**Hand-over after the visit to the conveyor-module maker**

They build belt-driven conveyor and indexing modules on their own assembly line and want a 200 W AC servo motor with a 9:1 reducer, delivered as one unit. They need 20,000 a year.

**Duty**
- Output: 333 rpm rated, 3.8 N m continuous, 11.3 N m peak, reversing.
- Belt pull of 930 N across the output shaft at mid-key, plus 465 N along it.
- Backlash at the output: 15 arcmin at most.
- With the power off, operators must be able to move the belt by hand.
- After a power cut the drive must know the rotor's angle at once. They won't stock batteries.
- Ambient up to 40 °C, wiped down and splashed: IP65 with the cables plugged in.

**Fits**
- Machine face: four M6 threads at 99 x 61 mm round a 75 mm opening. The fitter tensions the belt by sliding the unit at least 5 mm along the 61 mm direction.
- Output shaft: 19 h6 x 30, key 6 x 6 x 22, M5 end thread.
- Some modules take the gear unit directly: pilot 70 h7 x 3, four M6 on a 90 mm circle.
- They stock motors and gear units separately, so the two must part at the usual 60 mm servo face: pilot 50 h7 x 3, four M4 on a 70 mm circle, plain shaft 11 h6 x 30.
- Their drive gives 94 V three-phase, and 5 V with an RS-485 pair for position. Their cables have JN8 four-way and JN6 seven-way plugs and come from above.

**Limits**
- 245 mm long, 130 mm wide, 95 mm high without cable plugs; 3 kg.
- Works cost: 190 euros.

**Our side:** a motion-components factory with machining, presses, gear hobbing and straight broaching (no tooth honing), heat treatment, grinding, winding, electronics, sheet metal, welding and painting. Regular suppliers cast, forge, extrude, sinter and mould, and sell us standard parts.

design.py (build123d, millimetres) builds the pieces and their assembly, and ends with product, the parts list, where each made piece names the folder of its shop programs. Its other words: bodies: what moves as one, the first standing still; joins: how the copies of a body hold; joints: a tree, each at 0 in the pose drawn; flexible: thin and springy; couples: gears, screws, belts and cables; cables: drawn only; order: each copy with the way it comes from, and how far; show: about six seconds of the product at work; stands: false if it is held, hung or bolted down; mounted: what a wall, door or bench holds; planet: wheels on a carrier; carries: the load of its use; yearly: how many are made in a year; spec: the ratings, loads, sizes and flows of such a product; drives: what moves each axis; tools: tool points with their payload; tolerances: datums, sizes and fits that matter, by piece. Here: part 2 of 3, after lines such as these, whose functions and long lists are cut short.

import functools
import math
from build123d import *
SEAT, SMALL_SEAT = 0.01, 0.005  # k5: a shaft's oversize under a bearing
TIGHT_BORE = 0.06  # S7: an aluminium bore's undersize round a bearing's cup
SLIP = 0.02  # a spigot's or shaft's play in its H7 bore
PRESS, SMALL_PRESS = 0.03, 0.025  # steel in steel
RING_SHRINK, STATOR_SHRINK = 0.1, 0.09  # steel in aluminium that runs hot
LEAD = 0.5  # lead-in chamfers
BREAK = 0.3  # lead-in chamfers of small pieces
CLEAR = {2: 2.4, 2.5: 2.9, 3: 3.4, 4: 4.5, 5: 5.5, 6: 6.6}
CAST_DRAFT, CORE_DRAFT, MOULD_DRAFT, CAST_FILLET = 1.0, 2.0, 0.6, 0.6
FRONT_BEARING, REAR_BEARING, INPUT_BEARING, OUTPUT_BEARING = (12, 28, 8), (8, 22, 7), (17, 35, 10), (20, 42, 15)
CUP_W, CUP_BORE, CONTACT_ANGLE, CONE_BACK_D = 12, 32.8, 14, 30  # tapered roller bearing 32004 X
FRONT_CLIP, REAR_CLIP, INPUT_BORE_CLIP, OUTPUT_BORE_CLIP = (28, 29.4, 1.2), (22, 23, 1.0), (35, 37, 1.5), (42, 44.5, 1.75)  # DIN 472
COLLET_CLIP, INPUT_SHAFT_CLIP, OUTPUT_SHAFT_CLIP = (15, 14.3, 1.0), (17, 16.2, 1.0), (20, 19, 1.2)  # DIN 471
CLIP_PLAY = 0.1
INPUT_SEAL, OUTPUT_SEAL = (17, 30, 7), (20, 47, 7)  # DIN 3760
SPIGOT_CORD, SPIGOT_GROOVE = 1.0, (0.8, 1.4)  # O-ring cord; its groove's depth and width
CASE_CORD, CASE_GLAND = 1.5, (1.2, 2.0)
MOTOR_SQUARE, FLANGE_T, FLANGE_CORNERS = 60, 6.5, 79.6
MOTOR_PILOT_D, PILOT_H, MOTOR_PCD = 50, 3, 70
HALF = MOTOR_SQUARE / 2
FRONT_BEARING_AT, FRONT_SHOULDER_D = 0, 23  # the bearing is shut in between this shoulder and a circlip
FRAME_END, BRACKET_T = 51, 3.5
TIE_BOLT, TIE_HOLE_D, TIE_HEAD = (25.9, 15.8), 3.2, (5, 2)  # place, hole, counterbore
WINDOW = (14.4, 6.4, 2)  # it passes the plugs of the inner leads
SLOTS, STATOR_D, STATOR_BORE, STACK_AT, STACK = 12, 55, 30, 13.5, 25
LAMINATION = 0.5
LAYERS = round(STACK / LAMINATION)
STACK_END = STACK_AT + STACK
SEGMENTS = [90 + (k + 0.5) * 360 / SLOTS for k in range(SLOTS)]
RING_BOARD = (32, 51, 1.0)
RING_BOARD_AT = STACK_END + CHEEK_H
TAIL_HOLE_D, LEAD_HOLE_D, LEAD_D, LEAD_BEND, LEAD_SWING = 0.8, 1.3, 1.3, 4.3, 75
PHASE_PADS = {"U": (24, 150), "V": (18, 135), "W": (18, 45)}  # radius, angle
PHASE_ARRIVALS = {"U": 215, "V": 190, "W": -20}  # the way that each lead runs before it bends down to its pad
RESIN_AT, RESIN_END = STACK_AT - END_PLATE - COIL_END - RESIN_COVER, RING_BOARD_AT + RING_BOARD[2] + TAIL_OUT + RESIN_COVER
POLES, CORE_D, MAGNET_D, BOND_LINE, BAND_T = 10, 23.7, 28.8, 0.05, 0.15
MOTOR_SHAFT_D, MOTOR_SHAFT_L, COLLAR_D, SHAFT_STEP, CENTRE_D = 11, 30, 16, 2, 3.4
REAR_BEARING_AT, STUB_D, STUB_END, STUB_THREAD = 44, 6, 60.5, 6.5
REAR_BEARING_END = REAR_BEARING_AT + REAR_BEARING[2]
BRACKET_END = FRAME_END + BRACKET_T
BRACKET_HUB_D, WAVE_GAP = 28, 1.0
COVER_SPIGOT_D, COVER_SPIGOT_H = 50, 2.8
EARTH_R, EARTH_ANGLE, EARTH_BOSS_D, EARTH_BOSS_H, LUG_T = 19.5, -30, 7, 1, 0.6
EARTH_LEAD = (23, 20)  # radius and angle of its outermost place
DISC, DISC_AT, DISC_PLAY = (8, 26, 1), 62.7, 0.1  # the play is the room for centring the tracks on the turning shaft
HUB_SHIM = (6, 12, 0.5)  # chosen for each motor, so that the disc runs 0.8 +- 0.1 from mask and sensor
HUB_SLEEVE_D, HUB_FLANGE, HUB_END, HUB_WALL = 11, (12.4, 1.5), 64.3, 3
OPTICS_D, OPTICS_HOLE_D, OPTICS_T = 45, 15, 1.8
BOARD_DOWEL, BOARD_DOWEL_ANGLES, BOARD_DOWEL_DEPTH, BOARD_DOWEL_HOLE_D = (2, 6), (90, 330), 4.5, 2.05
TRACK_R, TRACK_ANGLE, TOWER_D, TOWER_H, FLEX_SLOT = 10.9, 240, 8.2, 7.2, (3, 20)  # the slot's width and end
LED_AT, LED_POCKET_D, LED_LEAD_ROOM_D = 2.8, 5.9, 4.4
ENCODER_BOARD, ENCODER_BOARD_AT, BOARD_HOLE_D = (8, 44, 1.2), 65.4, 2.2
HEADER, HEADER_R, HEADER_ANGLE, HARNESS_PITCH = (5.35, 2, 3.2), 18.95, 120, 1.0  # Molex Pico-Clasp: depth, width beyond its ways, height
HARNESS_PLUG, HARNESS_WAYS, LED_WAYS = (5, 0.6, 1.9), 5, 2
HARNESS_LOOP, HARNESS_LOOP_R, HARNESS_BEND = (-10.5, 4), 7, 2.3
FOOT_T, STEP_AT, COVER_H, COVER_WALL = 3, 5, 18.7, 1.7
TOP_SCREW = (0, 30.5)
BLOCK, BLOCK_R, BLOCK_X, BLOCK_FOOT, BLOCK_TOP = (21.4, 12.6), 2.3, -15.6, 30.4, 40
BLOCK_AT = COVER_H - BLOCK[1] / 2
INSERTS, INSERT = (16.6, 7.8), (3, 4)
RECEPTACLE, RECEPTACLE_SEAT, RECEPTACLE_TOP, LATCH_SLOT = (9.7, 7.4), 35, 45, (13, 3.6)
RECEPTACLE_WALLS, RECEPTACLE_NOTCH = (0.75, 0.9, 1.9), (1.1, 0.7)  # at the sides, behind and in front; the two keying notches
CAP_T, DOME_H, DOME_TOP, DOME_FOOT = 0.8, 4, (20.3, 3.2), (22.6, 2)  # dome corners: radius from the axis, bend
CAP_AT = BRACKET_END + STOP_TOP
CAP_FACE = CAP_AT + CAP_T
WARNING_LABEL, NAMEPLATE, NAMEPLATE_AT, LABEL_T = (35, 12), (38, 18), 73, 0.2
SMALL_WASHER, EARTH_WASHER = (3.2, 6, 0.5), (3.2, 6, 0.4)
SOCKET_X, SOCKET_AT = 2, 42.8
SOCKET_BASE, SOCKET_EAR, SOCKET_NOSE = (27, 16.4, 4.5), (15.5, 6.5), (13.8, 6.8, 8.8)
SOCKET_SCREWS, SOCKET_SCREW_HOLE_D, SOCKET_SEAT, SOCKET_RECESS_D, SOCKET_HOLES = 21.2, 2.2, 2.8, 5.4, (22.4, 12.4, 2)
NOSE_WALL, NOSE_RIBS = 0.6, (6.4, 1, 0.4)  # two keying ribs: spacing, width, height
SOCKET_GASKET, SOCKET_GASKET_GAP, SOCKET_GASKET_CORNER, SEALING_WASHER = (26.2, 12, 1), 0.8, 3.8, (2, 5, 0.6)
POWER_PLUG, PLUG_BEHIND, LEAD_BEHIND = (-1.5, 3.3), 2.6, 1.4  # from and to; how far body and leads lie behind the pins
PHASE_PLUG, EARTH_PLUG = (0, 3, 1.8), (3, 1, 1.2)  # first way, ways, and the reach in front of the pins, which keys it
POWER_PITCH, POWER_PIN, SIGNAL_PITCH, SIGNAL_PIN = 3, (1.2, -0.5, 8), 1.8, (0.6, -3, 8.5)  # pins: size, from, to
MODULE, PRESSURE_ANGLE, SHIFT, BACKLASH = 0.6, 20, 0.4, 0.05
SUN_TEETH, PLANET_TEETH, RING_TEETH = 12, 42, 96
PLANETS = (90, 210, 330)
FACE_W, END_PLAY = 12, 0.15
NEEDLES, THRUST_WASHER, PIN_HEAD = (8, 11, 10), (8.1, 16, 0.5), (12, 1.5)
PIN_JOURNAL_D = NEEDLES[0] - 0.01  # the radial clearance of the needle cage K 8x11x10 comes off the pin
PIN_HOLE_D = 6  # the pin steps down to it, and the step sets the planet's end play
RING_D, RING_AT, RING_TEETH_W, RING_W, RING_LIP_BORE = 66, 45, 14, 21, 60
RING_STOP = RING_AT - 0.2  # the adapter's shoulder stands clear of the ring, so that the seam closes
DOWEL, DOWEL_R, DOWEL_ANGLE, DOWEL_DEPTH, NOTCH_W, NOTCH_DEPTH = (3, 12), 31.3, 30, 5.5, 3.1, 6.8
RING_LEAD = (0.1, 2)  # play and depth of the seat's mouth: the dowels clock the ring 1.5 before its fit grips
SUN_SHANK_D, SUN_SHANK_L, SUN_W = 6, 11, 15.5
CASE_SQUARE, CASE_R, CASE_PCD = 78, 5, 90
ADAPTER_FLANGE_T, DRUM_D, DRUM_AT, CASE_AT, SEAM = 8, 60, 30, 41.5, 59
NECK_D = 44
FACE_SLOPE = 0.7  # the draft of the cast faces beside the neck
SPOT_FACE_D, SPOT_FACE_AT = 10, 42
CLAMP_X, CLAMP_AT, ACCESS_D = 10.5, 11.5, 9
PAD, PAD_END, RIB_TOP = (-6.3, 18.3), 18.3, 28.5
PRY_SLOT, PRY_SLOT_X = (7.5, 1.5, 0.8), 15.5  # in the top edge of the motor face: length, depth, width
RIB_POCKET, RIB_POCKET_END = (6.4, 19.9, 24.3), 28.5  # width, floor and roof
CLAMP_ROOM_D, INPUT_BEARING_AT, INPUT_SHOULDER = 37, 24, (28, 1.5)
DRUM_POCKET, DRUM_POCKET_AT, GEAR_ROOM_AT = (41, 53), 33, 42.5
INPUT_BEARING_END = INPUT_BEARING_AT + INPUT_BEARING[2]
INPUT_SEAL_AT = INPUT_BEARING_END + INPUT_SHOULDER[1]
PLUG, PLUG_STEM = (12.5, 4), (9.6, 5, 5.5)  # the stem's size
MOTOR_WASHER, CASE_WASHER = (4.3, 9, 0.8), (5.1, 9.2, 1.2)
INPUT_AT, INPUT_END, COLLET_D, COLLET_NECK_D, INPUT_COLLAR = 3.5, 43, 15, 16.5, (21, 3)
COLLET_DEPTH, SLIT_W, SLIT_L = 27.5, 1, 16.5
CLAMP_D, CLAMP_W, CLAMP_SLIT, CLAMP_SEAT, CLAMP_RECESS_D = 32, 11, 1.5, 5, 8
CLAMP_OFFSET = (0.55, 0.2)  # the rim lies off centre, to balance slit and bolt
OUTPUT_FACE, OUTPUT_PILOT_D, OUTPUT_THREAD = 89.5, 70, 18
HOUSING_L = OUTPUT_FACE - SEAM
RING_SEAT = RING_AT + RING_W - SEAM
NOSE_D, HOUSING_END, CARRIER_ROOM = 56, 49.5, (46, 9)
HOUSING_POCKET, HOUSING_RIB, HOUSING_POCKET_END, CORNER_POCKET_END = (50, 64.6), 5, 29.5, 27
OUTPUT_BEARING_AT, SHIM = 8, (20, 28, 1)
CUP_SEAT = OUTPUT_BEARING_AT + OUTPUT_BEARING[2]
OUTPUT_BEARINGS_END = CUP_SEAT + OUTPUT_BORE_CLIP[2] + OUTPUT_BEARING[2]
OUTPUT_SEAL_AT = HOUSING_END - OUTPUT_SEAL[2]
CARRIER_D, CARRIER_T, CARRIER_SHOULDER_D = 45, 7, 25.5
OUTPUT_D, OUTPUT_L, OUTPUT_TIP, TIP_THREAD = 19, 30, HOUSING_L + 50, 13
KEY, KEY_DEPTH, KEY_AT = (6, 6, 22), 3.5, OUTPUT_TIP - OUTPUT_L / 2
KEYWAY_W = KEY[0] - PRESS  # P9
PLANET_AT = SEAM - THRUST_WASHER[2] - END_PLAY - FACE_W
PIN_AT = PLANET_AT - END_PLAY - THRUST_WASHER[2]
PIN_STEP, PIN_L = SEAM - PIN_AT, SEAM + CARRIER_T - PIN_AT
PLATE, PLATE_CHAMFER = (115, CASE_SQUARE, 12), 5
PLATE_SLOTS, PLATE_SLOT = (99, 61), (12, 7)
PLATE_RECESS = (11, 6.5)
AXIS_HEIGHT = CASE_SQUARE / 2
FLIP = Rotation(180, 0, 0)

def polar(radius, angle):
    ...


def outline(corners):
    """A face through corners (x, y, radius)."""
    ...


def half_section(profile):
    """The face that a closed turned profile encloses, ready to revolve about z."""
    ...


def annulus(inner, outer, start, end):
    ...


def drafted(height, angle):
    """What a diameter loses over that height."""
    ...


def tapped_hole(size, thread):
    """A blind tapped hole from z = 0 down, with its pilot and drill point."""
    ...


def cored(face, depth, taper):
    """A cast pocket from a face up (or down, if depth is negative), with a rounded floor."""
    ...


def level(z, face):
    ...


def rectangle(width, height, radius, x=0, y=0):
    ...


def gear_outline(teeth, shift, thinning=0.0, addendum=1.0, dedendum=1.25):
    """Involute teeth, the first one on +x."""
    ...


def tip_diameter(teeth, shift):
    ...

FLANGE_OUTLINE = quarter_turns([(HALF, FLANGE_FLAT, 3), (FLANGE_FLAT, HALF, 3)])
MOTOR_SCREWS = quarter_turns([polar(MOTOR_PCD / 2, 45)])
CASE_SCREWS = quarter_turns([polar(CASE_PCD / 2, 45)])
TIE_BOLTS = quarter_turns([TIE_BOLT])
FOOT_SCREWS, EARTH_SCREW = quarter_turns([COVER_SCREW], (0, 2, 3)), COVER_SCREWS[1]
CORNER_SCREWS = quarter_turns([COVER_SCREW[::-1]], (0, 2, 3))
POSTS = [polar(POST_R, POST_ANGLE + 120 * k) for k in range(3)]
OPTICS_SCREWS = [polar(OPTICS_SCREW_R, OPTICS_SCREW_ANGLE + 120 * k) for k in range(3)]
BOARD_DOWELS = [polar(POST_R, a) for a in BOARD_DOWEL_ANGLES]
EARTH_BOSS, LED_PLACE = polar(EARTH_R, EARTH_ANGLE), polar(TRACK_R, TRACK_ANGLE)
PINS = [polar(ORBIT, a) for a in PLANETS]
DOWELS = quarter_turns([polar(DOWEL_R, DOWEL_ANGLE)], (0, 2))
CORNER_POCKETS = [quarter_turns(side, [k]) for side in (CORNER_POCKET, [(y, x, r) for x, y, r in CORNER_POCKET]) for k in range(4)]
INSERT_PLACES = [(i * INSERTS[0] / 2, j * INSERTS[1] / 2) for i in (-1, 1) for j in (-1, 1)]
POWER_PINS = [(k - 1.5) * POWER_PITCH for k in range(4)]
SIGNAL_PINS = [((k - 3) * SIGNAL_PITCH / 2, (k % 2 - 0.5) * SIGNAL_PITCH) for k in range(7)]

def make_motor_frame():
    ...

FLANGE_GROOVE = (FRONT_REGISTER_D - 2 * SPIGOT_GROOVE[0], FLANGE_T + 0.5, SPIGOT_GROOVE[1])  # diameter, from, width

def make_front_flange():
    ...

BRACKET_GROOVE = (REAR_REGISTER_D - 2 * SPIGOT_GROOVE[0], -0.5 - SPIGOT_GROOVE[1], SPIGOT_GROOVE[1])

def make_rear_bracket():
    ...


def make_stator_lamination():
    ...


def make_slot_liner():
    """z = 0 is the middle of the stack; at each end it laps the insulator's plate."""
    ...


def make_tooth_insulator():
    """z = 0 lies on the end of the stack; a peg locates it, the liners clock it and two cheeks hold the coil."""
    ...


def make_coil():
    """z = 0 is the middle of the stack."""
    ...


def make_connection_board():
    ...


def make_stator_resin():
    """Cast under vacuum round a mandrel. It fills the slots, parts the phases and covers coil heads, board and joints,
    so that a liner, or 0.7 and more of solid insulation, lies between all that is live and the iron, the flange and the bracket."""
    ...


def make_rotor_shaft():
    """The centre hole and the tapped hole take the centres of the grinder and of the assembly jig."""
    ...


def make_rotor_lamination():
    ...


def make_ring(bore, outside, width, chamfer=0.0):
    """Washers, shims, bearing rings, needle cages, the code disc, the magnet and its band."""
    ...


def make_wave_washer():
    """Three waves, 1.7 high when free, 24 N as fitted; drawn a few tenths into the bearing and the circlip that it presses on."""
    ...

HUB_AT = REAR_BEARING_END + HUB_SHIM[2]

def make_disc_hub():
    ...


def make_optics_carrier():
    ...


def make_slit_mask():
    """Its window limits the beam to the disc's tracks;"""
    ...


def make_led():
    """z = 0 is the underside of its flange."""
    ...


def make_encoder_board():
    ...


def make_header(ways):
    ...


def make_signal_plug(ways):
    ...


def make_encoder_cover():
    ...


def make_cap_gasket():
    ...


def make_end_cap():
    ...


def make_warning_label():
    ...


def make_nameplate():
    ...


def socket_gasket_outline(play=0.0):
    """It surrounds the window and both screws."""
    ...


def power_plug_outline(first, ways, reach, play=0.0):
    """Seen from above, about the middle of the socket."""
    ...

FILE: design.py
def make_power_socket():
    (length, width, height), (ear, ear_w), (spacing, *rib) = SOCKET_BASE, SOCKET_EAR, NOSE_RIBS
    half = [(-length / 2, width / 2, 2), (length / 2, width / 2, 2), (length / 2, ear_w / 2 + 1, 0.5), (ear, ear_w / 2 - 1, 2)]
    mouth = [size - 2 * NOSE_WALL for size in SOCKET_NOSE[:2]]
    with BuildPart() as socket:
        extrude(outline(half + [(x, -y, r) for x, y, r in half[::-1]]), height)
        extrude(rectangle(*SOCKET_NOSE[:2], 0.7), SOCKET_NOSE[2])
        extrude(level(height, rectangle(*mouth, 0.3)), SOCKET_NOSE[2], mode=Mode.SUBTRACT)
        with Locations(*[(side * spacing / 2, mouth[1] / 2, height) for side in (-1, 1)]):
            Box(*rib, SOCKET_NOSE[2] - height - 1, align=(Align.CENTER, Align.MAX, Align.MIN))
        extrude(socket_gasket_outline(0.1), SOCKET_GASKET_GAP, mode=Mode.SUBTRACT)
        for plug in (PHASE_PLUG, EARTH_PLUG):
            extrude(power_plug_outline(*plug, 0.15), POWER_PLUG[1], mode=Mode.SUBTRACT)
        with Locations((0, 0, height)):
            with GridLocations(SOCKET_SCREWS, 0, 2, 1):
                CounterBoreHole(SOCKET_SCREW_HOLE_D / 2, SOCKET_RECESS_D / 2, height - SOCKET_SEAT)
            with GridLocations(*SOCKET_HOLES[:2], 2, 2):
                Hole(SOCKET_HOLES[2] / 2, height - 1)
        with Locations(*[(x, 0) for x in POWER_PINS]):
            Hole(POWER_PIN[0] / 2)
    return socket.part


def make_power_plug(first, ways, reach):
    """It goes up into its pocket in the socket, over the rear ends of the contacts; its leads leave from its underside."""
    start, end = POWER_PLUG
    with BuildPart() as plug:
        extrude(level(start, power_plug_outline(first, ways, reach)), end - start)
        chamfer(plug.edges().group_by(Axis.Z)[-1], 0.2)
        with Locations(*[(x, 0, end) for x in POWER_PINS[first:first + ways]]):
            Hole((POWER_PIN[0] - PRESS) / 2, end - POWER_PIN[1] + BREAK)
    return plug.part


def make_socket_gasket():
    with BuildPart() as gasket:
        with BuildSketch():
            add(socket_gasket_outline())
            RectangleRounded(*WINDOW, mode=Mode.SUBTRACT)
            with GridLocations(SOCKET_SCREWS, 0, 2, 1):
                Circle(SOCKET_SCREW_HOLE_D / 2, mode=Mode.SUBTRACT)
        extrude(amount=SOCKET_GASKET[2])
    return gasket.part


def make_encoder_socket():
    height, floor = RECEPTACLE_TOP - RECEPTACLE_SEAT, BLOCK_TOP - RECEPTACLE_SEAT
    (length, width), (side, behind, front) = RECEPTACLE, RECEPTACLE_WALLS
    with BuildPart() as socket:
        extrude(rectangle(length, width, 0.4), height)
        extrude(rectangle(LATCH_SLOT[0] - 1.8, LATCH_SLOT[1] - 0.4, 0.2), floor)
        extrude(level(floor, rectangle(length - 2 * side, width - behind - front, 0.3, 0, (behind - front) / 2)), height,
                mode=Mode.SUBTRACT)
        with Locations(*[(k * (length - 2 * side - RECEPTACLE_NOTCH[0]) / 2, width / 2, floor) for k in (-1, 1)]):
            Box(*RECEPTACLE_NOTCH, height, align=(Align.CENTER, Align.MAX, Align.MIN), mode=Mode.SUBTRACT)
        with Locations(*SIGNAL_PINS):
            Hole(SIGNAL_PIN[0] / 2)
    return socket.part


def make_pin(size, start, end):
    """Contacts and dowels."""
    with BuildPart() as pin:
        revolve(half_section([(0, start), (size, start, size / 10), (size, end, size / 10), (0, end)]), Axis.Z)
    return pin.part


LUG_BARREL = (2.4, 4.5, 8.5)  # size, from, to


def make_earth_lug():
    with BuildPart() as lug:
        with BuildSketch():
            Circle(SMALL_WASHER[1] / 2)
            Rectangle(LUG_BARREL[0], LUG_BARREL[1] + 1, align=(Align.CENTER, Align.MIN))
            Circle(SMALL_WASHER[0] / 2, mode=Mode.SUBTRACT)
        extrude(amount=LUG_T)
        with BuildSketch(Plane.XZ.offset(-LUG_BARREL[1])):
            with Locations((0, LUG_BARREL[0] / 2)):
                Circle(LUG_BARREL[0] / 2 + 0.1)
                Circle(LUG_BARREL[0] / 2 - 0.4, mode=Mode.SUBTRACT)
        extrude(amount=LUG_BARREL[1] - LUG_BARREL[2])
    return lug.part


# ---- Reducer housings
RECESS_D, RECESS_DEPTH = MOTOR_PILOT_D + SLIP, PILOT_H + 0.5  # G7
MOTOR_GLAND_D = MOTOR_PILOT_D + 2 * SPIGOT_GROOVE[1]  # a face seal round the motor's pilot, inside all screw holes
ADAPTER_CLIP_GROOVE = (INPUT_BORE_CLIP[1], INPUT_BEARING_AT - INPUT_BORE_CLIP[2] - CLIP_PLAY, INPUT_BORE_CLIP[2] + CLIP_PLAY)
CLAMP_ROOM_END = ADAPTER_CLIP_GROOVE[1] - 2.4
ADAPTER_MOTOR_SIDE = [(MOTOR_SQUARE, 0), (MOTOR_GLAND_D, 0, 0.1), (MOTOR_GLAND_D, SPIGOT_GROOVE[0]), (RECESS_D, SPIGOT_GROOVE[0], BREAK),
                      (RECESS_D, RECESS_DEPTH), (CLAMP_ROOM_D + 1, RECESS_DEPTH),
                      (CLAMP_ROOM_D, CLAMP_ROOM_END), (INPUT_BEARING[1], CLAMP_ROOM_END, LEAD), (INPUT_BEARING[1], INPUT_BEARING_END),
                      (INPUT_SHOULDER[0], INPUT_BEARING_END), (INPUT_SHOULDER[0], INPUT_SEAL_AT)]
GLAND_D = RING_D + 2 * CASE_GLAND[1]  # a face seal in the seam, outside the ring gear and its notches
ADAPTER_GEAR_SIDE = [(CASE_SQUARE, SEAM), (GLAND_D, SEAM, 0.1), (GLAND_D, SEAM - CASE_GLAND[0]),
                     (RING_D + SLIP, SEAM - CASE_GLAND[0], BREAK), (RING_D + SLIP, RING_STOP), (RING_LIP_BORE - 3, RING_STOP),
                     (DRUM_POCKET[1] - 1, GEAR_ROOM_AT), (INPUT_SEAL[1], GEAR_ROOM_AT, LEAD), (INPUT_SEAL[1], INPUT_SEAL_AT)]
ACCESS_PLANE = Plane((CLAMP_X, HALF, CLAMP_AT), x_dir=(1, 0, 0), z_dir=(0, 1, 0))


@functools.cache
def adapter_body():
    """Motor flange, neck, drum and gear case with the cast pockets, before the bores and holes."""
    corner = CASE_SQUARE * math.sqrt(2)
    with BuildPart() as adapter:
        extrude(level(ADAPTER_FLANGE_T, outline(FLANGE_OUTLINE)), ADAPTER_FLANGE_T, dir=(0, 0, -1), taper=CORE_DRAFT)
        extrude(level(CASE_AT, rectangle(CASE_SQUARE, CASE_SQUARE, CASE_R)), SEAM - CASE_AT, taper=CAST_DRAFT)
        for face, start, end, foot, rim in ((outline(FLANGE_OUTLINE), ADAPTER_FLANGE_T, ADAPTER_FLANGE_T + FACE_SLOPE, NECK_D,
                                             FLANGE_CORNERS + 1),
                                            (rectangle(CASE_SQUARE, CASE_SQUARE, CASE_R), CASE_AT, CASE_AT - FACE_SLOPE, DRUM_D, corner)):
            with BuildPart():
                extrude(level(start, face), 2 * (end - start))
                revolve(half_section([(0, start), (rim, start), (foot, end), (0, end)]), Axis.Z, mode=Mode.INTERSECT)
        neck = [(0, 1), (NECK_D / 2 + 1.5, 1), (NECK_D / 2 + 1.5, ADAPTER_FLANGE_T + FACE_SLOPE / 2),
                (NECK_D / 2, ADAPTER_FLANGE_T + 2, 1.5), (NECK_D / 2, DRUM_AT - FACE_SLOPE, 1.5), (DRUM_D / 2, DRUM_AT, 1),
                (DRUM_D / 2, CASE_AT - 1.5, 1), (DRUM_D / 2 + 1.5, CASE_AT), (0, CASE_AT)]
        revolve(Plane.XZ * outline(neck), Axis.Z)
        # the pad for the plug, and a rib from it to the drum
        pad = [(PAD[0], 4), (PAD[1], 4), (PAD[1], PAD_END, 3), (PAD[0], PAD_END, 1)]
        rib = [(PAD[0] + 0.5, 6), (-PAD[0] - 0.5, 6), (-PAD[0] - 0.5, DRUM_AT + 1), (PAD[0] + 0.5, DRUM_AT + 1)]
        for corners, top in ((pad, HALF - 0.15), (rib, RIB_TOP)):
            extrude(Plane.XZ.offset(-top) * outline(corners), top - 10, taper=-CAST_DRAFT)
        extrude(rectangle(PRY_SLOT[0], 2 * PRY_SLOT[1], LEAD, PRY_SLOT_X, HALF), PRY_SLOT[2], taper=5 * CORE_DRAFT, mode=Mode.SUBTRACT)
        width, floor, roof = RIB_POCKET
        for low, end in ((CLAMP_ROOM_D / 2 - 3, CLAMP_ROOM_END - 1), (floor, RIB_POCKET_END)):
            add(cored(level(RECESS_DEPTH - 1, rectangle(width, roof - low, 1.8, 0, (roof + low) / 2)), end - RECESS_DEPTH + 1, CORE_DRAFT),
                mode=Mode.SUBTRACT)
        lean = drafted(GEAR_ROOM_AT - DRUM_POCKET_AT, 2 * CORE_DRAFT)
        revolve(half_section([(DRUM_POCKET[0] - lean, GEAR_ROOM_AT + 2), (DRUM_POCKET[0], DRUM_POCKET_AT, 1),
                              (DRUM_POCKET[1], DRUM_POCKET_AT, 1), (DRUM_POCKET[1] + lean, GEAR_ROOM_AT + 2)]), Axis.Z, mode=Mode.SUBTRACT)
        for pocket in CORNER_POCKETS:
            add(cored(level(SEAM, outline(pocket)), RING_AT - SEAM, CORE_DRAFT), mode=Mode.SUBTRACT)
    return adapter.part


def make_adapter():
    d, start, width = ADAPTER_CLIP_GROOVE
    with BuildPart() as adapter:
        add(adapter_body())
        revolve(half_section([(0, 0), *ADAPTER_MOTOR_SIDE, *ADAPTER_GEAR_SIDE[::-1], (0, SEAM)]), Axis.Z, mode=Mode.SUBTRACT)
        revolve(annulus(0, d, start, start + width), Axis.Z, mode=Mode.SUBTRACT)
        with Locations(*MOTOR_SCREWS):
            Hole(4 / 2, 2 * ADAPTER_FLANGE_T)
        with Locations(*[Location((x, y, CASE_AT - 1), (180, 0, 0)) for x, y in CASE_SCREWS]):
            CounterBoreHole(CLEAR[5] / 2, SPOT_FACE_D / 2, SPOT_FACE_AT - CASE_AT + 1, SEAM - DRUM_AT)
        with Locations(ACCESS_PLANE):
            Hole(ACCESS_D / 2, HALF - CLAMP_SEAT)
    return adapter.part


# The housing's and the carrier's origins lie in the seam.
HOUSING_CLIP_GROOVE = (OUTPUT_BORE_CLIP[1], CUP_SEAT - CLIP_PLAY / 2, OUTPUT_BORE_CLIP[2] + CLIP_PLAY)
CUP_SEAT_D, RING_SEAT_D = OUTPUT_BEARING[1] - TIGHT_BORE, RING_D - RING_SHRINK
HOUSING_BORE = [(CASE_SQUARE, 0), (RING_D + RING_LEAD[0], 0, BREAK), (RING_D + RING_LEAD[0], RING_LEAD[1]),
                (RING_SEAT_D, RING_LEAD[1] + BREAK), (RING_SEAT_D, RING_SEAT), (CARRIER_ROOM[0], RING_SEAT, LEAD), CARRIER_ROOM,
                (CUP_SEAT_D, CARRIER_ROOM[1], LEAD)]
SEAL_BORE = [(NOSE_D, HOUSING_END), (OUTPUT_SEAL[1], HOUSING_END, LEAD), (OUTPUT_SEAL[1], OUTPUT_SEAL_AT),
             (CUP_SEAT_D, OUTPUT_SEAL_AT, LEAD)]
NAMEPLATE_HEIGHT = (CASE_SQUARE - drafted(OUTPUT_FACE - NAMEPLATE_AT, CAST_DRAFT)) / 2


@functools.cache
def output_housing_body():
    """The square case, pilot and nose with the cast pockets, before the bores and holes."""
    pilot, top = OUTPUT_PILOT_D - SLIP, HOUSING_L + PILOT_H
    with BuildPart() as housing:
        extrude(level(HOUSING_L, rectangle(CASE_SQUARE, CASE_SQUARE, CASE_R)), HOUSING_L, dir=(0, 0, -1), taper=CAST_DRAFT)
        revolve(half_section([(0, HOUSING_L), (pilot, HOUSING_L), (pilot, top, LEAD), (NOSE_D, top, 1),
                              (NOSE_D - 2, HOUSING_END, LEAD), (0, HOUSING_END)]), Axis.Z)
        with BuildSketch(Plane.XY.offset(RING_SEAT - 1), mode=Mode.PRIVATE) as pockets:
            Circle(HOUSING_POCKET[1] / 2)
            Circle(HOUSING_POCKET[0] / 2, mode=Mode.SUBTRACT)
            for turn in (0, 90):
                Rectangle(CASE_SQUARE, HOUSING_RIB, rotation=DOWEL_ANGLE + turn, mode=Mode.SUBTRACT)
            fillet(pockets.vertices(), 1.5)
        for faces, end in ((pockets.sketch.faces(), HOUSING_POCKET_END), (map(outline, CORNER_POCKETS), CORNER_POCKET_END)):
            for pocket in faces:
                add(cored(pocket, end - pocket.center().Z, 1.5 * CAST_DRAFT), mode=Mode.SUBTRACT)
    return housing.part


def make_output_housing():
    d, start, width = HOUSING_CLIP_GROOVE
    with BuildPart() as housing:
        add(output_housing_body())
        revolve(half_section([(0, 0), *HOUSING_BORE, *SEAL_BORE[::-1], (0, HOUSING_END)]), Axis.Z, mode=Mode.SUBTRACT)
        revolve(annulus(0, d, start, start + width), Axis.Z, mode=Mode.SUBTRACT)
        with Locations(*[(x, y, HOUSING_L) for x, y in CASE_SCREWS]):
            CounterBoreHole(5 / 2, 6 / 2, OUTPUT_THREAD)  # M5 from the seam, M6 from the output face
        with Locations(*[(x, y, RING_SEAT) for x, y in DOWELS]):
            Hole(DOWEL[0] / 2, DOWEL_DEPTH)
    return housing.part


def make_access_plug():
    (size, height), (stem, length, hollow) = PLUG, PLUG_STEM
    section = [(0, height), (size / 2, height, 0.8), (size / 2, 0), (stem / 2, 0), (stem / 2, 1 - length), (stem / 2 - 0.6, -length),
               (hollow / 2, -length), (hollow / 2 - 0.2, 1, 1), (0, 1)]
    with BuildPart() as plug:
        revolve(Plane.XZ * outline(section), Axis.Z)
    return plug.part


# ---- Reducer input; the shaft's origin is its slit end
INPUT_L, COLLET_L = INPUT_END - INPUT_AT, CLAMP_AT + CLAMP_W / 2 - INPUT_AT
INPUT_SEAT = INPUT_BEARING_AT - INPUT_AT
INPUT_SHAFT = [(MOTOR_SHAFT_D, 0), (COLLET_D - SLIP, 0, LEAD), (COLLET_D - SLIP, COLLET_L), (COLLET_NECK_D, COLLET_L),
               (COLLET_NECK_D, INPUT_SEAT - INPUT_COLLAR[1]), (INPUT_COLLAR[0], INPUT_SEAT - INPUT_COLLAR[1], BREAK),
               (INPUT_COLLAR[0], INPUT_SEAT, BREAK), (INPUT_BEARING[0] + SEAT, INPUT_SEAT), (INPUT_BEARING[0] + SEAT, INPUT_L, LEAD),
               (SUN_SHANK_D, INPUT_L)]
INPUT_BORE = [(COLLET_D, 0), (MOTOR_SHAFT_D, 0, LEAD), (MOTOR_SHAFT_D, COLLET_DEPTH), (SUN_SHANK_D, COLLET_DEPTH),
              (SUN_SHANK_D, INPUT_L, BREAK), (MOTOR_SHAFT_D, INPUT_L)]
INPUT_GROOVE = (INPUT_SHAFT_CLIP[1], INPUT_BEARING_END - INPUT_AT, INPUT_SHAFT_CLIP[2] + CLIP_PLAY)
COLLET_GROOVE = (COLLET_CLIP[1], COLLET_L - CLAMP_W - COLLET_CLIP[2] - CLIP_PLAY, COLLET_CLIP[2] + CLIP_PLAY)


def make_input_shaft():
    """A circlip on the collet keeps the slack collar against its shoulder, under the access hole."""
    with BuildPart() as shaft:
        revolve(half_section([(0, 0), *INPUT_SHAFT, (0, INPUT_L)]), Axis.Z)
        revolve(half_section([(0, 0), *INPUT_BORE, (0, INPUT_L)]), Axis.Z, mode=Mode.SUBTRACT)
        for d, start, width in (INPUT_GROOVE, COLLET_GROOVE):
            revolve(annulus(d, INPUT_COLLAR[0], start, start + width), Axis.Z, mode=Mode.SUBTRACT)
        Box(INPUT_COLLAR[0], SLIT_W, SLIT_L, align=(Align.CENTER, Align.CENTER, Align.MIN), mode=Mode.SUBTRACT)
    return shaft.part


def make_clamp_collar():
    """The bolt stands along y and draws the slit on +x shut."""
    with BuildPart() as collar:
        with BuildSketch():
            with Locations(CLAMP_OFFSET):
                Circle(CLAMP_D / 2)
            Circle(COLLET_D / 2, mode=Mode.SUBTRACT)
        extrude(amount=CLAMP_W)
        chamfer(collar.edges().filter_by(GeomType.CIRCLE), LEAD)
        Box(CLAMP_D, CLAMP_SLIT, CLAMP_W, align=(Align.MIN, Align.CENTER, Align.MIN), mode=Mode.SUBTRACT)
        for size, start in ((4, -CLAMP_D), (CLEAR[4], 0), (CLAMP_RECESS_D, CLAMP_SEAT)):
            with BuildSketch(Plane((CLAMP_X, start, CLAMP_W / 2), z_dir=(0, 1, 0))):
                Circle(size / 2)
            extrude(amount=CLAMP_D, mode=Mode.SUBTRACT)
    return collar.part


# ---- Gears and carrier
def make_sun_pinion():
    """z = 0 is the shoulder that stops on the input shaft."""
    shank = SUN_SHANK_D + SMALL_PRESS
    with BuildPart() as sun:
        extrude(gear_outline(SUN_TEETH, SHIFT), SUN_W)
        revolve(half_section([(0, 0), (tip_diameter(SUN_TEETH, SHIFT) + 0.2, 0), (tip_diameter(SUN_TEETH, SHIFT) + 0.2, SUN_W, LEAD + 0.1),
                              (0, SUN_W)]), Axis.Z, mode=Mode.INTERSECT)
        revolve(half_section([(0, -SUN_SHANK_L), (shank, -SUN_SHANK_L, LEAD), (shank, 0), (0, 0)]), Axis.Z)
    return sun.part


PLANET_BORE = [(NEEDLES[1] + 4, 0), (NEEDLES[1], 0, BREAK), (NEEDLES[1], FACE_W, BREAK), (NEEDLES[1] + 4, FACE_W)]


def make_planet_gear():
    with BuildPart() as planet:
        extrude(gear_outline(PLANET_TEETH, -SHIFT, BACKLASH), FACE_W)
        revolve(half_section([(0, 0), *PLANET_BORE, (0, FACE_W)]), Axis.Z, mode=Mode.SUBTRACT)
    return planet.part


def ring_spaces():
    """The room between the ring's teeth; a tooth lies on +x."""
    return gear_outline(RING_TEETH, -SHIFT, addendum=1.25, dedendum=1.0).rotate(Axis.Z, 180 / RING_TEETH)


def make_ring_gear():
    with BuildPart() as ring:
        revolve(half_section([(0, 0), (RING_D, 0, LEAD), (RING_D, RING_W, LEAD), (RING_LIP_BORE, RING_W), (RING_LIP_BORE, RING_TEETH_W),
                              (0, RING_TEETH_W)]), Axis.Z)
        extrude(ring_spaces(), RING_W, dir=(0, 0, 1), mode=Mode.SUBTRACT)
        notch = [(NOTCH_W / 2, RING_W - NOTCH_DEPTH), (NOTCH_W / 2, RING_W - LEAD), (NOTCH_W / 2 + LEAD, RING_W)]
        extrude(Plane.YZ * outline(notch + [(-y, z) for y, z in notch[::-1]]), RING_D, both=True, mode=Mode.SUBTRACT)
    return ring.part


PIN_SHANK_D = PIN_HOLE_D + PRESS  # u6
PLANET_PIN = [(0, -PIN_HEAD[1]), (PIN_HEAD[0], -PIN_HEAD[1], BREAK), (PIN_HEAD[0], 0), (PIN_JOURNAL_D, 0), (PIN_JOURNAL_D, PIN_STEP, 0.2),
              (PIN_SHANK_D, PIN_STEP), (PIN_SHANK_D, PIN_L, LEAD), (0, PIN_L)]


def make_planet_pin():
    with BuildPart() as pin:
        revolve(half_section(PLANET_PIN), Axis.Z)
    return pin.part


def make_thrust_washer():
    return make_ring(*THRUST_WASHER)


CARRIER = [(0, 0), (CARRIER_D, 0, LEAD), (CARRIER_D, CARRIER_T, LEAD), (CARRIER_SHOULDER_D, CARRIER_T),
           (CARRIER_SHOULDER_D, OUTPUT_BEARING_AT), (OUTPUT_BEARING[0] + SEAT, OUTPUT_BEARING_AT),
           (OUTPUT_BEARING[0] + SEAT, OUTPUT_TIP - OUTPUT_L, BREAK), (OUTPUT_D - SEAT, OUTPUT_TIP - OUTPUT_L),
           (OUTPUT_D - SEAT, OUTPUT_TIP, LEAD), (0, OUTPUT_TIP)]
CARRIER_GROOVE = (OUTPUT_SHAFT_CLIP[1], OUTPUT_BEARINGS_END + SHIM[2] - CLIP_PLAY, OUTPUT_SHAFT_CLIP[2] + CLIP_PLAY)

KEY_PLANE = Plane((0, OUTPUT_D / 2 - KEY_DEPTH, KEY_AT), x_dir=(0, 0, 1), z_dir=(0, 1, 0))


def make_carrier_shaft():
    d, start, width = CARRIER_GROOVE
    with BuildPart() as carrier:
        revolve(half_section(CARRIER), Axis.Z)
        revolve(annulus(d, CARRIER_D, start, start + width), Axis.Z, mode=Mode.SUBTRACT)
        with Locations(*[Location((x, y, 0), (180, 0, 0)) for x, y in PINS]):
            CounterSinkHole(PIN_HOLE_D / 2, PIN_HOLE_D / 2 + BREAK, CARRIER_T + 1, 90)
        with BuildSketch(KEY_PLANE):  # DIN 6885 A
            SlotOverall(KEY[2], KEYWAY_W)
        extrude(amount=KEY[1], mode=Mode.SUBTRACT)
        with Locations((0, 0, OUTPUT_TIP)):
            add(tapped_hole(5, TIP_THREAD), mode=Mode.SUBTRACT)
    return carrier.part


def make_key():
    with BuildPart() as key:
        with BuildSketch():
            SlotOverall(KEY[2], KEY[0])
        extrude(amount=KEY[1])
    return key.part


PLATE_OUTLINE = [(i * (PLATE[0] / 2 - a), j * (PLATE[1] / 2 - b)) for i, j in ((1, 1), (-1, 1), (-1, -1), (1, -1))
                 for a, b in ((0, PLATE_CHAMFER), (PLATE_CHAMFER, 0))[:: i * j]]


def make_mounting_plate():
    with BuildPart() as plate:
        extrude(outline(PLATE_OUTLINE), PLATE[2])
        with Locations(FLIP):
            CounterSinkHole(OUTPUT_PILOT_D / 2, OUTPUT_PILOT_D / 2 + LEAD, PLATE[2], 90)
        with BuildSketch():
            with GridLocations(*PLATE_SLOTS, 2, 2):
                SlotOverall(*PLATE_SLOT, rotation=90)
        extrude(amount=PLATE[2], mode=Mode.SUBTRACT)
        with Locations(*[(x, y, PLATE[2]) for x, y in CASE_SCREWS]):
            CounterBoreHole(CLEAR[6] / 2, PLATE_RECESS[0] / 2, PLATE_RECESS[1])
    return plate.part


# ---- Standard parts
def make_socket_screw(size, length):
    head, key = {2.5: (4.5, 2), 3: (5.5, 2.5), 4: (7, 3), 5: (8.5, 4), 6: (10, 5)}[size]
    with BuildPart() as screw:
        revolve(half_section([(0, -length), (size, -length, 0.12 * size), (size, 0), (head, 0), (head, size, 0.1 * size), (0, size)]),
                Axis.Z)
        with BuildSketch(Plane.XY.offset(size)):
            RegularPolygon(key / 2, 6, major_radius=False)
        extrude(amount=-0.55 * size, mode=Mode.SUBTRACT)
    return screw.part


def make_pan_screw(size, length):
    head, height, point = {2: (4, 1.6, 0.25), 2.6: (4.9, 2.2, 1.0), 3: (5.6, 2.4, 0.35)}[size]
    section = [(0, -length), (size / 2 - point, -length), (size / 2, point - length), (size / 2, 0), (head / 2, 0),
               (head / 2, height, 0.55 * height), (0, height)]
    with BuildPart() as screw:
        revolve(Plane.XZ * outline(section), Axis.Z)
        for turn in (0, 90):
            recess = Plane.XZ.rotated((0, 0, turn)) * outline([(-0.3 * head, height), (-0.1 * head, 0.3 * height),
                                                               (0.1 * head, 0.3 * height), (0.3 * head, height)])
            extrude(recess, 0.06 * head, both=True, mode=Mode.SUBTRACT)
    return screw.part


def make_insert():
    with BuildPart() as insert:
        revolve(annulus(2, INSERT[0], -INSERT[1], 0), Axis.Z)
    return insert.part


def make_bearing_rings(bore, outside, width):
    """The inner ring with its raceway, and the outer ring as one solid with its row of balls and its seals"""
    split, ball, rings = bore + 0.32 * (outside - bore), 0.27 * (outside - bore), []
    for sizes, row, mode in (((bore, split), ball + 0.1, Mode.SUBTRACT), ((split + 0.1, outside), ball, Mode.ADD)):
        with BuildPart() as ring:
            add(make_ring(*sizes, width, BREAK))
            with Locations((0, 0, width / 2)):
                Torus((bore + outside) / 4, row / 2, mode=mode)
        rings.append(ring.part)
    return rings


def cup_track(z):
    """The diameter of the tapered raceway; z = 0 is the cone's back face."""
    return CUP_BORE + drafted(OUTPUT_BEARING[2] - z, CONTACT_ANGLE)


def make_bearing_cup():
    _, outside, end = OUTPUT_BEARING
    start = end - CUP_W
    with BuildPart() as cup:
        revolve(half_section([(cup_track(start), start), (outside, start, BREAK), (outside, end, BREAK), (CUP_BORE, end)]), Axis.Z)
    return cup.part


def make_bearing_cone():
    """One solid with its rollers and cage, between which the grease passes"""
    bore, _, width = OUTPUT_BEARING
    start, end = width - CUP_W, width - 1.5
    with BuildPart() as cone:
        revolve(half_section([(bore, 0, BREAK), (CONE_BACK_D, 0), (CONE_BACK_D, start), (cup_track(start) - 0.1, start),
                              (cup_track(end) - 0.1, end), (CARRIER_SHOULDER_D, end), (CARRIER_SHOULDER_D, width), (bore, width, BREAK)]),
                Axis.Z)
    return cone.part


def make_circlip(seat, groove, thickness):
    """An open ring with two eyes, as it lies in its groove."""
    inward = 1 if groove > seat else -1
    band = 1 + 0.07 * seat
    eye = groove / 2 - inward * (0.5 * band + 1)
    with BuildPart() as clip:
        with BuildSketch():
            Circle(max(groove / 2, groove / 2 - inward * band))
            Circle(min(groove / 2, groove / 2 - inward * band), mode=Mode.SUBTRACT)
            Rectangle(2 * groove, 2 * band, align=(Align.MIN, Align.CENTER), mode=Mode.SUBTRACT)
            with PolarLocations(eye, 2, -math.degrees(1.2 * band / eye), 2 * math.degrees(1.2 * band / eye), endpoint=True):
                Circle(0.5 * band)
                Circle(0.25 * band, mode=Mode.SUBTRACT)
        extrude(amount=thickness)
    return clip.part


def make_shaft_seal(bore, outside, width):
    """The open side, toward the grease, is z = 0."""
    with BuildPart() as seal:
        revolve(half_section([(outside, 0, BREAK), (outside, width, BREAK), (bore + 1.5, width), (bore + 1.5, 3.5), (bore - 0.2, 2),
                              (bore + 1.5, 1), (bore + 5, 1), (bore + 5, 3.5), (bore + 4, width - 1.5), (outside - 3, width - 1.5),
                              (outside - 3, 0)]), Axis.Z)
    return seal.part


def make_o_ring(bore, cord):
    with BuildPart() as ring:
        Torus((bore + cord) / 2, cord / 2)
    return ring.part


# ---- Places in the product
def motor(station, x=0, y=0, turn=0):
    """On the motor's side, z toward the encoder."""
    return Location((0, 0, AXIS_HEIGHT), (90, 0, 0)) * Location((x, y, station), (0, 0, turn))


def reducer(station, x=0, y=0, turn=0):
    """On the reducer's side, z toward the output."""
    return motor(0) * Rotation(0, 180, 0) * Location((x, y, station), (0, 0, turn))


def power_socket(x=0, height=0):
    return Location((SOCKET_X + x, -SOCKET_AT, AXIS_HEIGHT + HALF + height))


def encoder_socket(height, x=0, y=0):
    return Location((BLOCK_X + x, y - BRACKET_END - BLOCK_AT, AXIS_HEIGHT + height))


HEADER_PLACE = motor(ENCODER_BOARD_AT + ENCODER_BOARD[2], *polar(HEADER_R, HEADER_ANGLE), HEADER_ANGLE)
LED_HEADER_PLACE = motor(ENCODER_BOARD_AT + ENCODER_BOARD[2], *polar(HEADER_R, TRACK_ANGLE), TRACK_ANGLE)
LUG_PLACE = motor(FRAME_END - EARTH_BOSS_H, *EARTH_BOSS, EARTH_ANGLE + 180) * FLIP

if __name__ == "__main__":
    stator_lamination, rotor_lamination = make_stator_lamination(), make_rotor_lamination()
    liner, insulator, coil = make_slot_liner(), make_tooth_insulator(), make_coil()
    planet, planet_pin, thrust_washer = make_planet_gear(), make_planet_pin(), make_thrust_washer()
    needles = make_ring(*NEEDLES)
    front_inner, front_outer = make_bearing_rings(*FRONT_BEARING)
    rear_inner, rear_outer = make_bearing_rings(*REAR_BEARING)
    input_inner, input_outer = make_bearing_rings(*INPUT_BEARING)
    cup, cone, board_dowel = make_bearing_cup(), make_bearing_cone(), make_pin(BOARD_DOWEL[0], 0, BOARD_DOWEL[1])
    output_bearings = [reducer(SEAM + OUTPUT_BEARING_AT), reducer(SEAM + OUTPUT_BEARINGS_END) * FLIP]
    socket_seats = [power_socket(side * SOCKET_SCREWS / 2, SOCKET_SEAT) for side in (-1, 1)]
    small_screw, tapping_screw, foot_screw = make_pan_screw(2, 5), make_pan_screw(2.6, 10), make_pan_screw(3, 12)
    assembly = Compound(children=[
        reducer(0) * make_adapter(),  # Adapter-1
        reducer(SEAM) * make_output_housing(),  # Output housing-1
        reducer(OUTPUT_FACE) * make_mounting_plate(),  # Mounting plate-1
        *[reducer(OUTPUT_FACE + PLATE[2] - PLATE_RECESS[1], *p) * make_socket_screw(6, 20) for p in CASE_SCREWS],  # Plate screw
        *[motor(-SPOT_FACE_AT, *p) * make_ring(*CASE_WASHER) for p in CASE_SCREWS],  # Case washer
        *[motor(CASE_WASHER[2] - SPOT_FACE_AT, *p) * make_socket_screw(5, 30) for p in CASE_SCREWS],  # Case screw
        reducer(SEAM - CASE_GLAND[0] / 2) * make_o_ring(GLAND_D - 2 * CASE_CORD, CASE_CORD),  # Case O-ring-1
        Location((-CLAMP_X, CLAMP_AT, AXIS_HEIGHT + HALF)) * make_access_plug(),  # Access plug-1
        Location((0, NAMEPLATE_AT, AXIS_HEIGHT + NAMEPLATE_HEIGHT), (CAST_DRAFT, 0, 0)) * make_nameplate(),  # Nameplate-1
        reducer(RING_AT, turn=DOWEL_ANGLE) * make_ring_gear(),  # Ring gear-1
        *[reducer(SEAM + RING_SEAT + DOWEL_DEPTH - DOWEL[1], *p) * make_pin(DOWEL[0], 0, DOWEL[1]) for p in DOWELS],  # Ring dowel
        reducer(SEAM) * make_carrier_shaft(),  # Carrier shaft-1
        reducer(SEAM) * KEY_PLANE.location * make_key(),  # Output key-1
        *[reducer(PLANET_AT, *p, a + 180 / PLANET_TEETH) * planet for p, a in zip(PINS, PLANETS)],  # Planet gear
        *[reducer(PLANET_AT + (FACE_W - NEEDLES[2]) / 2, *p) * needles for p in PINS],  # Needle cage
        *[reducer(PIN_AT, *p) * planet_pin for p in PINS],  # Planet pin
        *[reducer(z, *p) * thrust_washer for z in (SEAM - THRUST_WASHER[2], PIN_AT) for p in PINS],  # Thrust washer
        *[place * cup for place in output_bearings],  # Output bearing cup
        *[place * cone for place in output_bearings],  # Output bearing cone
        reducer(SEAM + CUP_SEAT, turn=90) * make_circlip(*OUTPUT_BORE_CLIP),  # Output bore circlip-1
        reducer(SEAM + OUTPUT_BEARINGS_END) * make_ring(SHIM[0] + 0.1, *SHIM[1:]),  # Output shim-1
        reducer(SEAM + OUTPUT_BEARINGS_END + SHIM[2], turn=90) * make_circlip(*OUTPUT_SHAFT_CLIP),  # Output shaft circlip-1
        reducer(SEAM + OUTPUT_SEAL_AT) * make_shaft_seal(*OUTPUT_SEAL),  # Output seal-1
        reducer(INPUT_AT) * make_input_shaft(),  # Input shaft-1
        reducer(INPUT_END) * make_sun_pinion(),  # Sun pinion-1
        reducer(CLAMP_AT - CLAMP_W / 2) * make_clamp_collar(),  # Clamp collar-1
        Location((-CLAMP_X, CLAMP_AT, AXIS_HEIGHT + CLAMP_SEAT)) * make_socket_screw(4, 12),  # Clamp bolt-1
        reducer(CLAMP_AT - CLAMP_W / 2 - COLLET_CLIP[2], turn=90) * make_circlip(*COLLET_CLIP),  # Collet circlip-1
        reducer(INPUT_BEARING_AT) * input_inner,  # Input bearing inner-1
        reducer(INPUT_BEARING_AT) * input_outer,  # Input bearing outer-1
        reducer(INPUT_BEARING_AT - INPUT_BORE_CLIP[2], turn=90) * make_circlip(*INPUT_BORE_CLIP),  # Input bore circlip-1
        reducer(INPUT_BEARING_END, turn=90) * make_circlip(*INPUT_SHAFT_CLIP),  # Input shaft circlip-1
        reducer(GEAR_ROOM_AT) * FLIP * make_shaft_seal(*INPUT_SEAL),  # Input seal-1
        *[motor(FLANGE_T, *p) * make_ring(*MOTOR_WASHER) for p in MOTOR_SCREWS],  # Motor washer
        *[motor(FLANGE_T + MOTOR_WASHER[2], *p) * make_socket_screw(4, 14) for p in MOTOR_SCREWS],  # Motor screw
        reducer(SPIGOT_GROOVE[0] / 2) * make_o_ring(MOTOR_PILOT_D, SPIGOT_CORD),  # Motor O-ring-1
        motor(0) * make_front_flange(),  # Front flange-1
        motor(0) * make_motor_frame(),  # Motor frame-1
        motor(FRAME_END) * make_rear_bracket(),  # Rear bracket-1
        *[motor(BRACKET_END - TIE_HEAD[1], *p) * make_socket_screw(2.5, 50) for p in TIE_BOLTS],  # Tie bolt
        motor(FLANGE_GROOVE[1] + FLANGE_GROOVE[2] / 2) * make_o_ring(FLANGE_GROOVE[0], SPIGOT_CORD),  # Flange O-ring-1
        motor(FRAME_END + BRACKET_GROOVE[1] + BRACKET_GROOVE[2] / 2) * make_o_ring(BRACKET_GROOVE[0], SPIGOT_CORD),  # Bracket O-ring-1
        *[motor(STACK_AT + k * LAMINATION, turn=a) * stator_lamination for a in SEGMENTS for k in range(LAYERS)],  # Stator lamination
        *[motor(STACK_AT + STACK / 2, turn=a) * side * liner for a in SEGMENTS for side in (Location(), FLIP)],  # Slot liner
        *[place * insulator for a in SEGMENTS for place in (motor(STACK_AT, turn=a) * FLIP, motor(STACK_END, turn=a))],  # Tooth insulator
        *[motor(STACK_AT + STACK / 2, turn=a) * coil for a in SEGMENTS],  # Coil
        motor(RING_BOARD_AT) * make_connection_board(),  # Connection board-1
        motor(0) * make_stator_resin(),  # Stator resin-1
        motor(0) * make_rotor_shaft(),  # Rotor shaft-1
        *[motor(STACK_AT + k * LAMINATION) * rotor_lamination for k in range(LAYERS)],  # Rotor lamination
        motor(STACK_AT) * make_ring(CORE_D + 2 * BOND_LINE, MAGNET_D, STACK, BREAK),  # Ring magnet-1
        motor(STACK_AT) * make_ring(MAGNET_D, MAGNET_D + 2 * BAND_T, STACK),  # Magnet band-1
        motor(FRONT_BEARING_AT) * front_inner,  # Front bearing inner-1
        motor(FRONT_BEARING_AT) * front_outer,  # Front bearing outer-1
        motor(FRONT_BEARING_AT - FRONT_CLIP[2], turn=90) * make_circlip(*FRONT_CLIP),  # Front circlip-1
        motor(REAR_BEARING_AT) * rear_inner,  # Rear bearing inner-1
        motor(REAR_BEARING_AT) * rear_outer,  # Rear bearing outer-1
        motor(REAR_BEARING_END - 0.15) * make_wave_washer(),  # Wave washer-1
        motor(REAR_BEARING_END + WAVE_GAP, turn=90) * make_circlip(*REAR_CLIP),  # Rear circlip-1
        LUG_PLACE * make_earth_lug(),  # Earth lug-1
        LUG_PLACE * Location((0, 0, LUG_T)) * make_ring(*EARTH_WASHER),  # Lug washer-1
        LUG_PLACE * Location((0, 0, LUG_T + EARTH_WASHER[2])) * make_pan_screw(3, 5),  # Lug screw-1
        power_socket() * make_power_socket(),  # Power socket-1
        power_socket() * make_socket_gasket(),  # Socket gasket-1
        *[power_socket(x) * make_pin(*POWER_PIN) for x in POWER_PINS],  # Power contact
        power_socket() * make_power_plug(*PHASE_PLUG),  # Phase plug-1
        power_socket() * make_power_plug(*EARTH_PLUG),  # Earth plug-1
        *[place * make_ring(*SEALING_WASHER) for place in socket_seats],  # Sealing washer
        *[place * Location((0, 0, SEALING_WASHER[2])) * make_pan_screw(2, 8) for place in socket_seats],  # Socket screw
        motor(BRACKET_END) * make_optics_carrier(),  # Optics carrier-1
        *[motor(BRACKET_END + OPTICS_T, *p) * small_screw for p in OPTICS_SCREWS],  # Optics screw
        *[motor(ENCODER_BOARD_AT - BOARD_DOWEL_DEPTH, *p) * board_dowel for p in BOARD_DOWELS],  # Board dowel
        motor(BRACKET_END + LED_AT, *LED_PLACE, TRACK_ANGLE) * make_led(),  # Encoder LED-1
        motor(BRACKET_END + TOWER_H, *LED_PLACE, TRACK_ANGLE) * make_slit_mask(),  # Slit mask-1
        motor(REAR_BEARING_END) * make_ring(HUB_SHIM[0] + 0.1, *HUB_SHIM[1:]),  # Hub shim-1
        motor(HUB_AT) * make_disc_hub(),  # Disc hub-1
        motor(DISC_AT) * make_ring(*DISC),  # Code disc-1
        motor(HUB_END) * make_socket_screw(3, 8),  # Hub screw-1
        motor(ENCODER_BOARD_AT) * make_encoder_board(),  # Encoder board-1
        *[motor(ENCODER_BOARD_AT + ENCODER_BOARD[2], *p) * small_screw for p in POSTS],  # Board screw
        HEADER_PLACE * make_header(HARNESS_WAYS),  # Harness header-1
        HEADER_PLACE * make_signal_plug(HARNESS_WAYS),  # Harness plug-1
        LED_HEADER_PLACE * make_header(LED_WAYS),  # LED header-1
        LED_HEADER_PLACE * make_signal_plug(LED_WAYS),  # LED plug-1
        motor(BRACKET_END + CASE_GLAND[1] / 2) * make_o_ring(COVER_SPIGOT_D, CASE_CORD),  # Cover O-ring-1
        motor(BRACKET_END) * make_encoder_cover(),  # Encoder cover-1
        *[encoder_socket(BLOCK_TOP, *p) * make_insert() for p in INSERT_PLACES],  # Brass insert
        encoder_socket(RECEPTACLE_SEAT) * make_encoder_socket(),  # Encoder socket-1
        *[encoder_socket(RECEPTACLE_SEAT, *p) * make_pin(*SIGNAL_PIN) for p in SIGNAL_PINS],  # Signal contact
        *[motor(BRACKET_END + FOOT_T, *p) * make_ring(*SMALL_WASHER) for p in FOOT_SCREWS],  # Foot washer
        *[motor(BRACKET_END + FOOT_T + SMALL_WASHER[2], *p) * foot_screw for p in FOOT_SCREWS],  # Foot screw
        motor(BRACKET_END + COVER_H) * make_cap_gasket(),  # Cap gasket-1
        motor(CAP_AT) * make_end_cap(),  # End cap-1
        *[motor(CAP_FACE, *p) * tapping_screw for p in (*CORNER_SCREWS, TOP_SCREW)],  # Cap screw
        motor(CAP_FACE, *EARTH_SCREW) * make_ring(*EARTH_WASHER),  # Earth washer-1
        motor(CAP_FACE + EARTH_WASHER[2], *EARTH_SCREW) * make_pan_screw(3, 30),  # Earth screw-1
        motor(CAP_FACE + DOME_H) * make_warning_label(),  # Warning label-1
    ])


# ---- The product
FORWARD, BACK, UP, DOWN = [0, 1, 0], [0, -1, 0], [0, 0, 1], [0, 0, -1]
GREY, BLACK = "#b4b7bf paint", "#15171c plastic"
POWER_RECEPTACLE = "motor power receptacle JAE JN8, 4-way, 250 V 7 A"  # each is sold with its contacts
ENCODER_RECEPTACLE = "encoder receptacle JAE JN6, 7-way, 5 V 1 A"
TAPERED_BEARING = "tapered roller bearing 32004 X, 20x42x15, packed with grease"


def copies(name, count, first=1):
    return [f"{name}-{k}" for k in range(first, first + count)]


def made(name, material, finish, **more):
    return {name: {"folder": name.lower().replace(" ", "_"), "material": material, "finish": finish, **more}}


def put(names, way=None, travel=None, **more):
    names = [names] if isinstance(names, str) else names
    return {"put": names, **({"from": way, "travel": travel} if way else {}), **more}


def group(name, *steps):
    return {"group": name, "steps": list(steps)}


def point(place):
    return [round(v, 3) for v in place.position]


def outward(header, travel=1):
    return [round(v, 3) for v in Plane(header).x_dir * travel]


def bearing(name):
    return [f"{name} bearing inner-1", f"{name} bearing outer-1"]


def stack(segment):
    return copies("Stator lamination", LAYERS, segment * LAYERS + 1)


def interlocked(*packs):
    """The die stacks these layers, one a stroke."""
    first, *rest = map(list, zip(*packs))
    return [put(first), *[put(layer, BACK, 5) for layer in rest]]


def loaded_pin(k):
    """Washers, needles and planet are threaded on the pin, which is then pressed in up to its step."""
    name = f"planet pin {k}"
    pieces = (f"Thrust washer-{k + 3}", f"Needle cage-{k}", f"Planet gear-{k}", f"Thrust washer-{k}")
    return group(name, put(f"Planet pin-{k}"), *[put(piece, FORWARD, 25) for piece in pieces]), put(f"@{name}", BACK, 15)


def wound_segments(name, segments):
    """Each pack comes from the die and is insulated and wound singly; six are listed as one group"""
    return group(name, *interlocked(*map(stack, segments)),
                 put([f"Slot liner-{2 * k + side}" for k in segments for side in (1, 2)], BACK, 30),
                 *[put([f"Tooth insulator-{2 * k + end}" for k in segments], way, 20) for end, way in ((1, FORWARD), (2, BACK))],
                 put([f"Coil-{k + 1}" for k in segments], in_place="wound"))


def lead(size, colour, *places):
    """A wire through places, along each one's z."""
    return {"d": size, "finish": f"{colour} plastic",
            "through": [["frame", point(p), [round(v, 3) for v in Plane(p).z_dir]] for p in places]}


def heading(station, x, y, angle):
    """A place on a wire that runs across the motor in that direction."""
    return motor(station, x, y, angle) * Rotation(0, 90, 0)


def from_plug(k):
    """A lead leaves its plug downward and steps back over the edge of the stator's resin; the two outer ones then swing aside."""
    end, (across, down) = power_socket(POWER_PINS[k], POWER_PLUG[0]) * Location((0, -LEAD_BEHIND, 0)), polar(LEAD_BEND, 45)
    step, side, (less, drop) = Vector(0, across - LEAD_BEND, -down), {0: -1, 3: 1}.get(k), polar(LEAD_BEND, LEAD_SWING)
    inside = end * Location(2 * step) * FLIP
    swing = [inside * Location((side * (LEAD_BEND - less), 0, drop), (0, side * LEAD_SWING, 0))] if side else []
    return end * FLIP, end * Location(step, (135, 0, 0)), inside, *swing


def phase_lead(k, phase, colour):
    """Its bends give the slack that lifts the plug clear of the window."""
    pad, arrival = polar(*PHASE_PADS[phase]), PHASE_ARRIVALS[phase]
    crown = heading(RESIN_END + LEAD_BEND, *pad, arrival) * Location((0, 0, -LEAD_BEND))
    return lead(LEAD_D, colour, *from_plug(k), crown, *[motor(z, *pad) * FLIP for z in (RESIN_END, RING_BOARD_AT + RING_BOARD[2])])


def earth_lead():
    """It follows the bracket's rim; its plug is passed out through the window before the bracket is lowered."""
    barrel = LUG_PLACE * Location((0, LUG_BARREL[2], LUG_BARREL[0] / 2), (90, 0, 0))
    rim = heading(RESIN_END + LEAD_BEND, *polar(*EARTH_LEAD), EARTH_LEAD[1] - 90)
    return lead(LEAD_D, "green", *from_plug(3), rim, barrel)


def harness_wire(k, colour):
    """From way k of the plug, back over it and round a service loop to contact k of the socket."""
    side = (k - 2) * HARNESS_PITCH
    plug = HEADER_PLACE * Location((HARNESS_PLUG[0] - 1, side, HEADER[2] / 2), (0, 90, 0))
    turn = [plug * Location((-HARNESS_BEND * rise, 0, HARNESS_BEND * out), (0, -90 * rise, 0)) for rise, out in ((1, 1), (2, 0))]
    station = ENCODER_BOARD_AT + ENCODER_BOARD[2] + HEADER[2] / 2 + 2 * HARNESS_BEND
    loop = [heading(station, *HARNESS_LOOP, angle - 90) * Location((0, HARNESS_LOOP_R - side, 0)) for angle in (0, -90, -180)]
    return lead(0.7, colour, plug, *turn, *loop, encoder_socket(RECEPTACLE_SEAT + SIGNAL_PIN[1], *SIGNAL_PINS[k]))
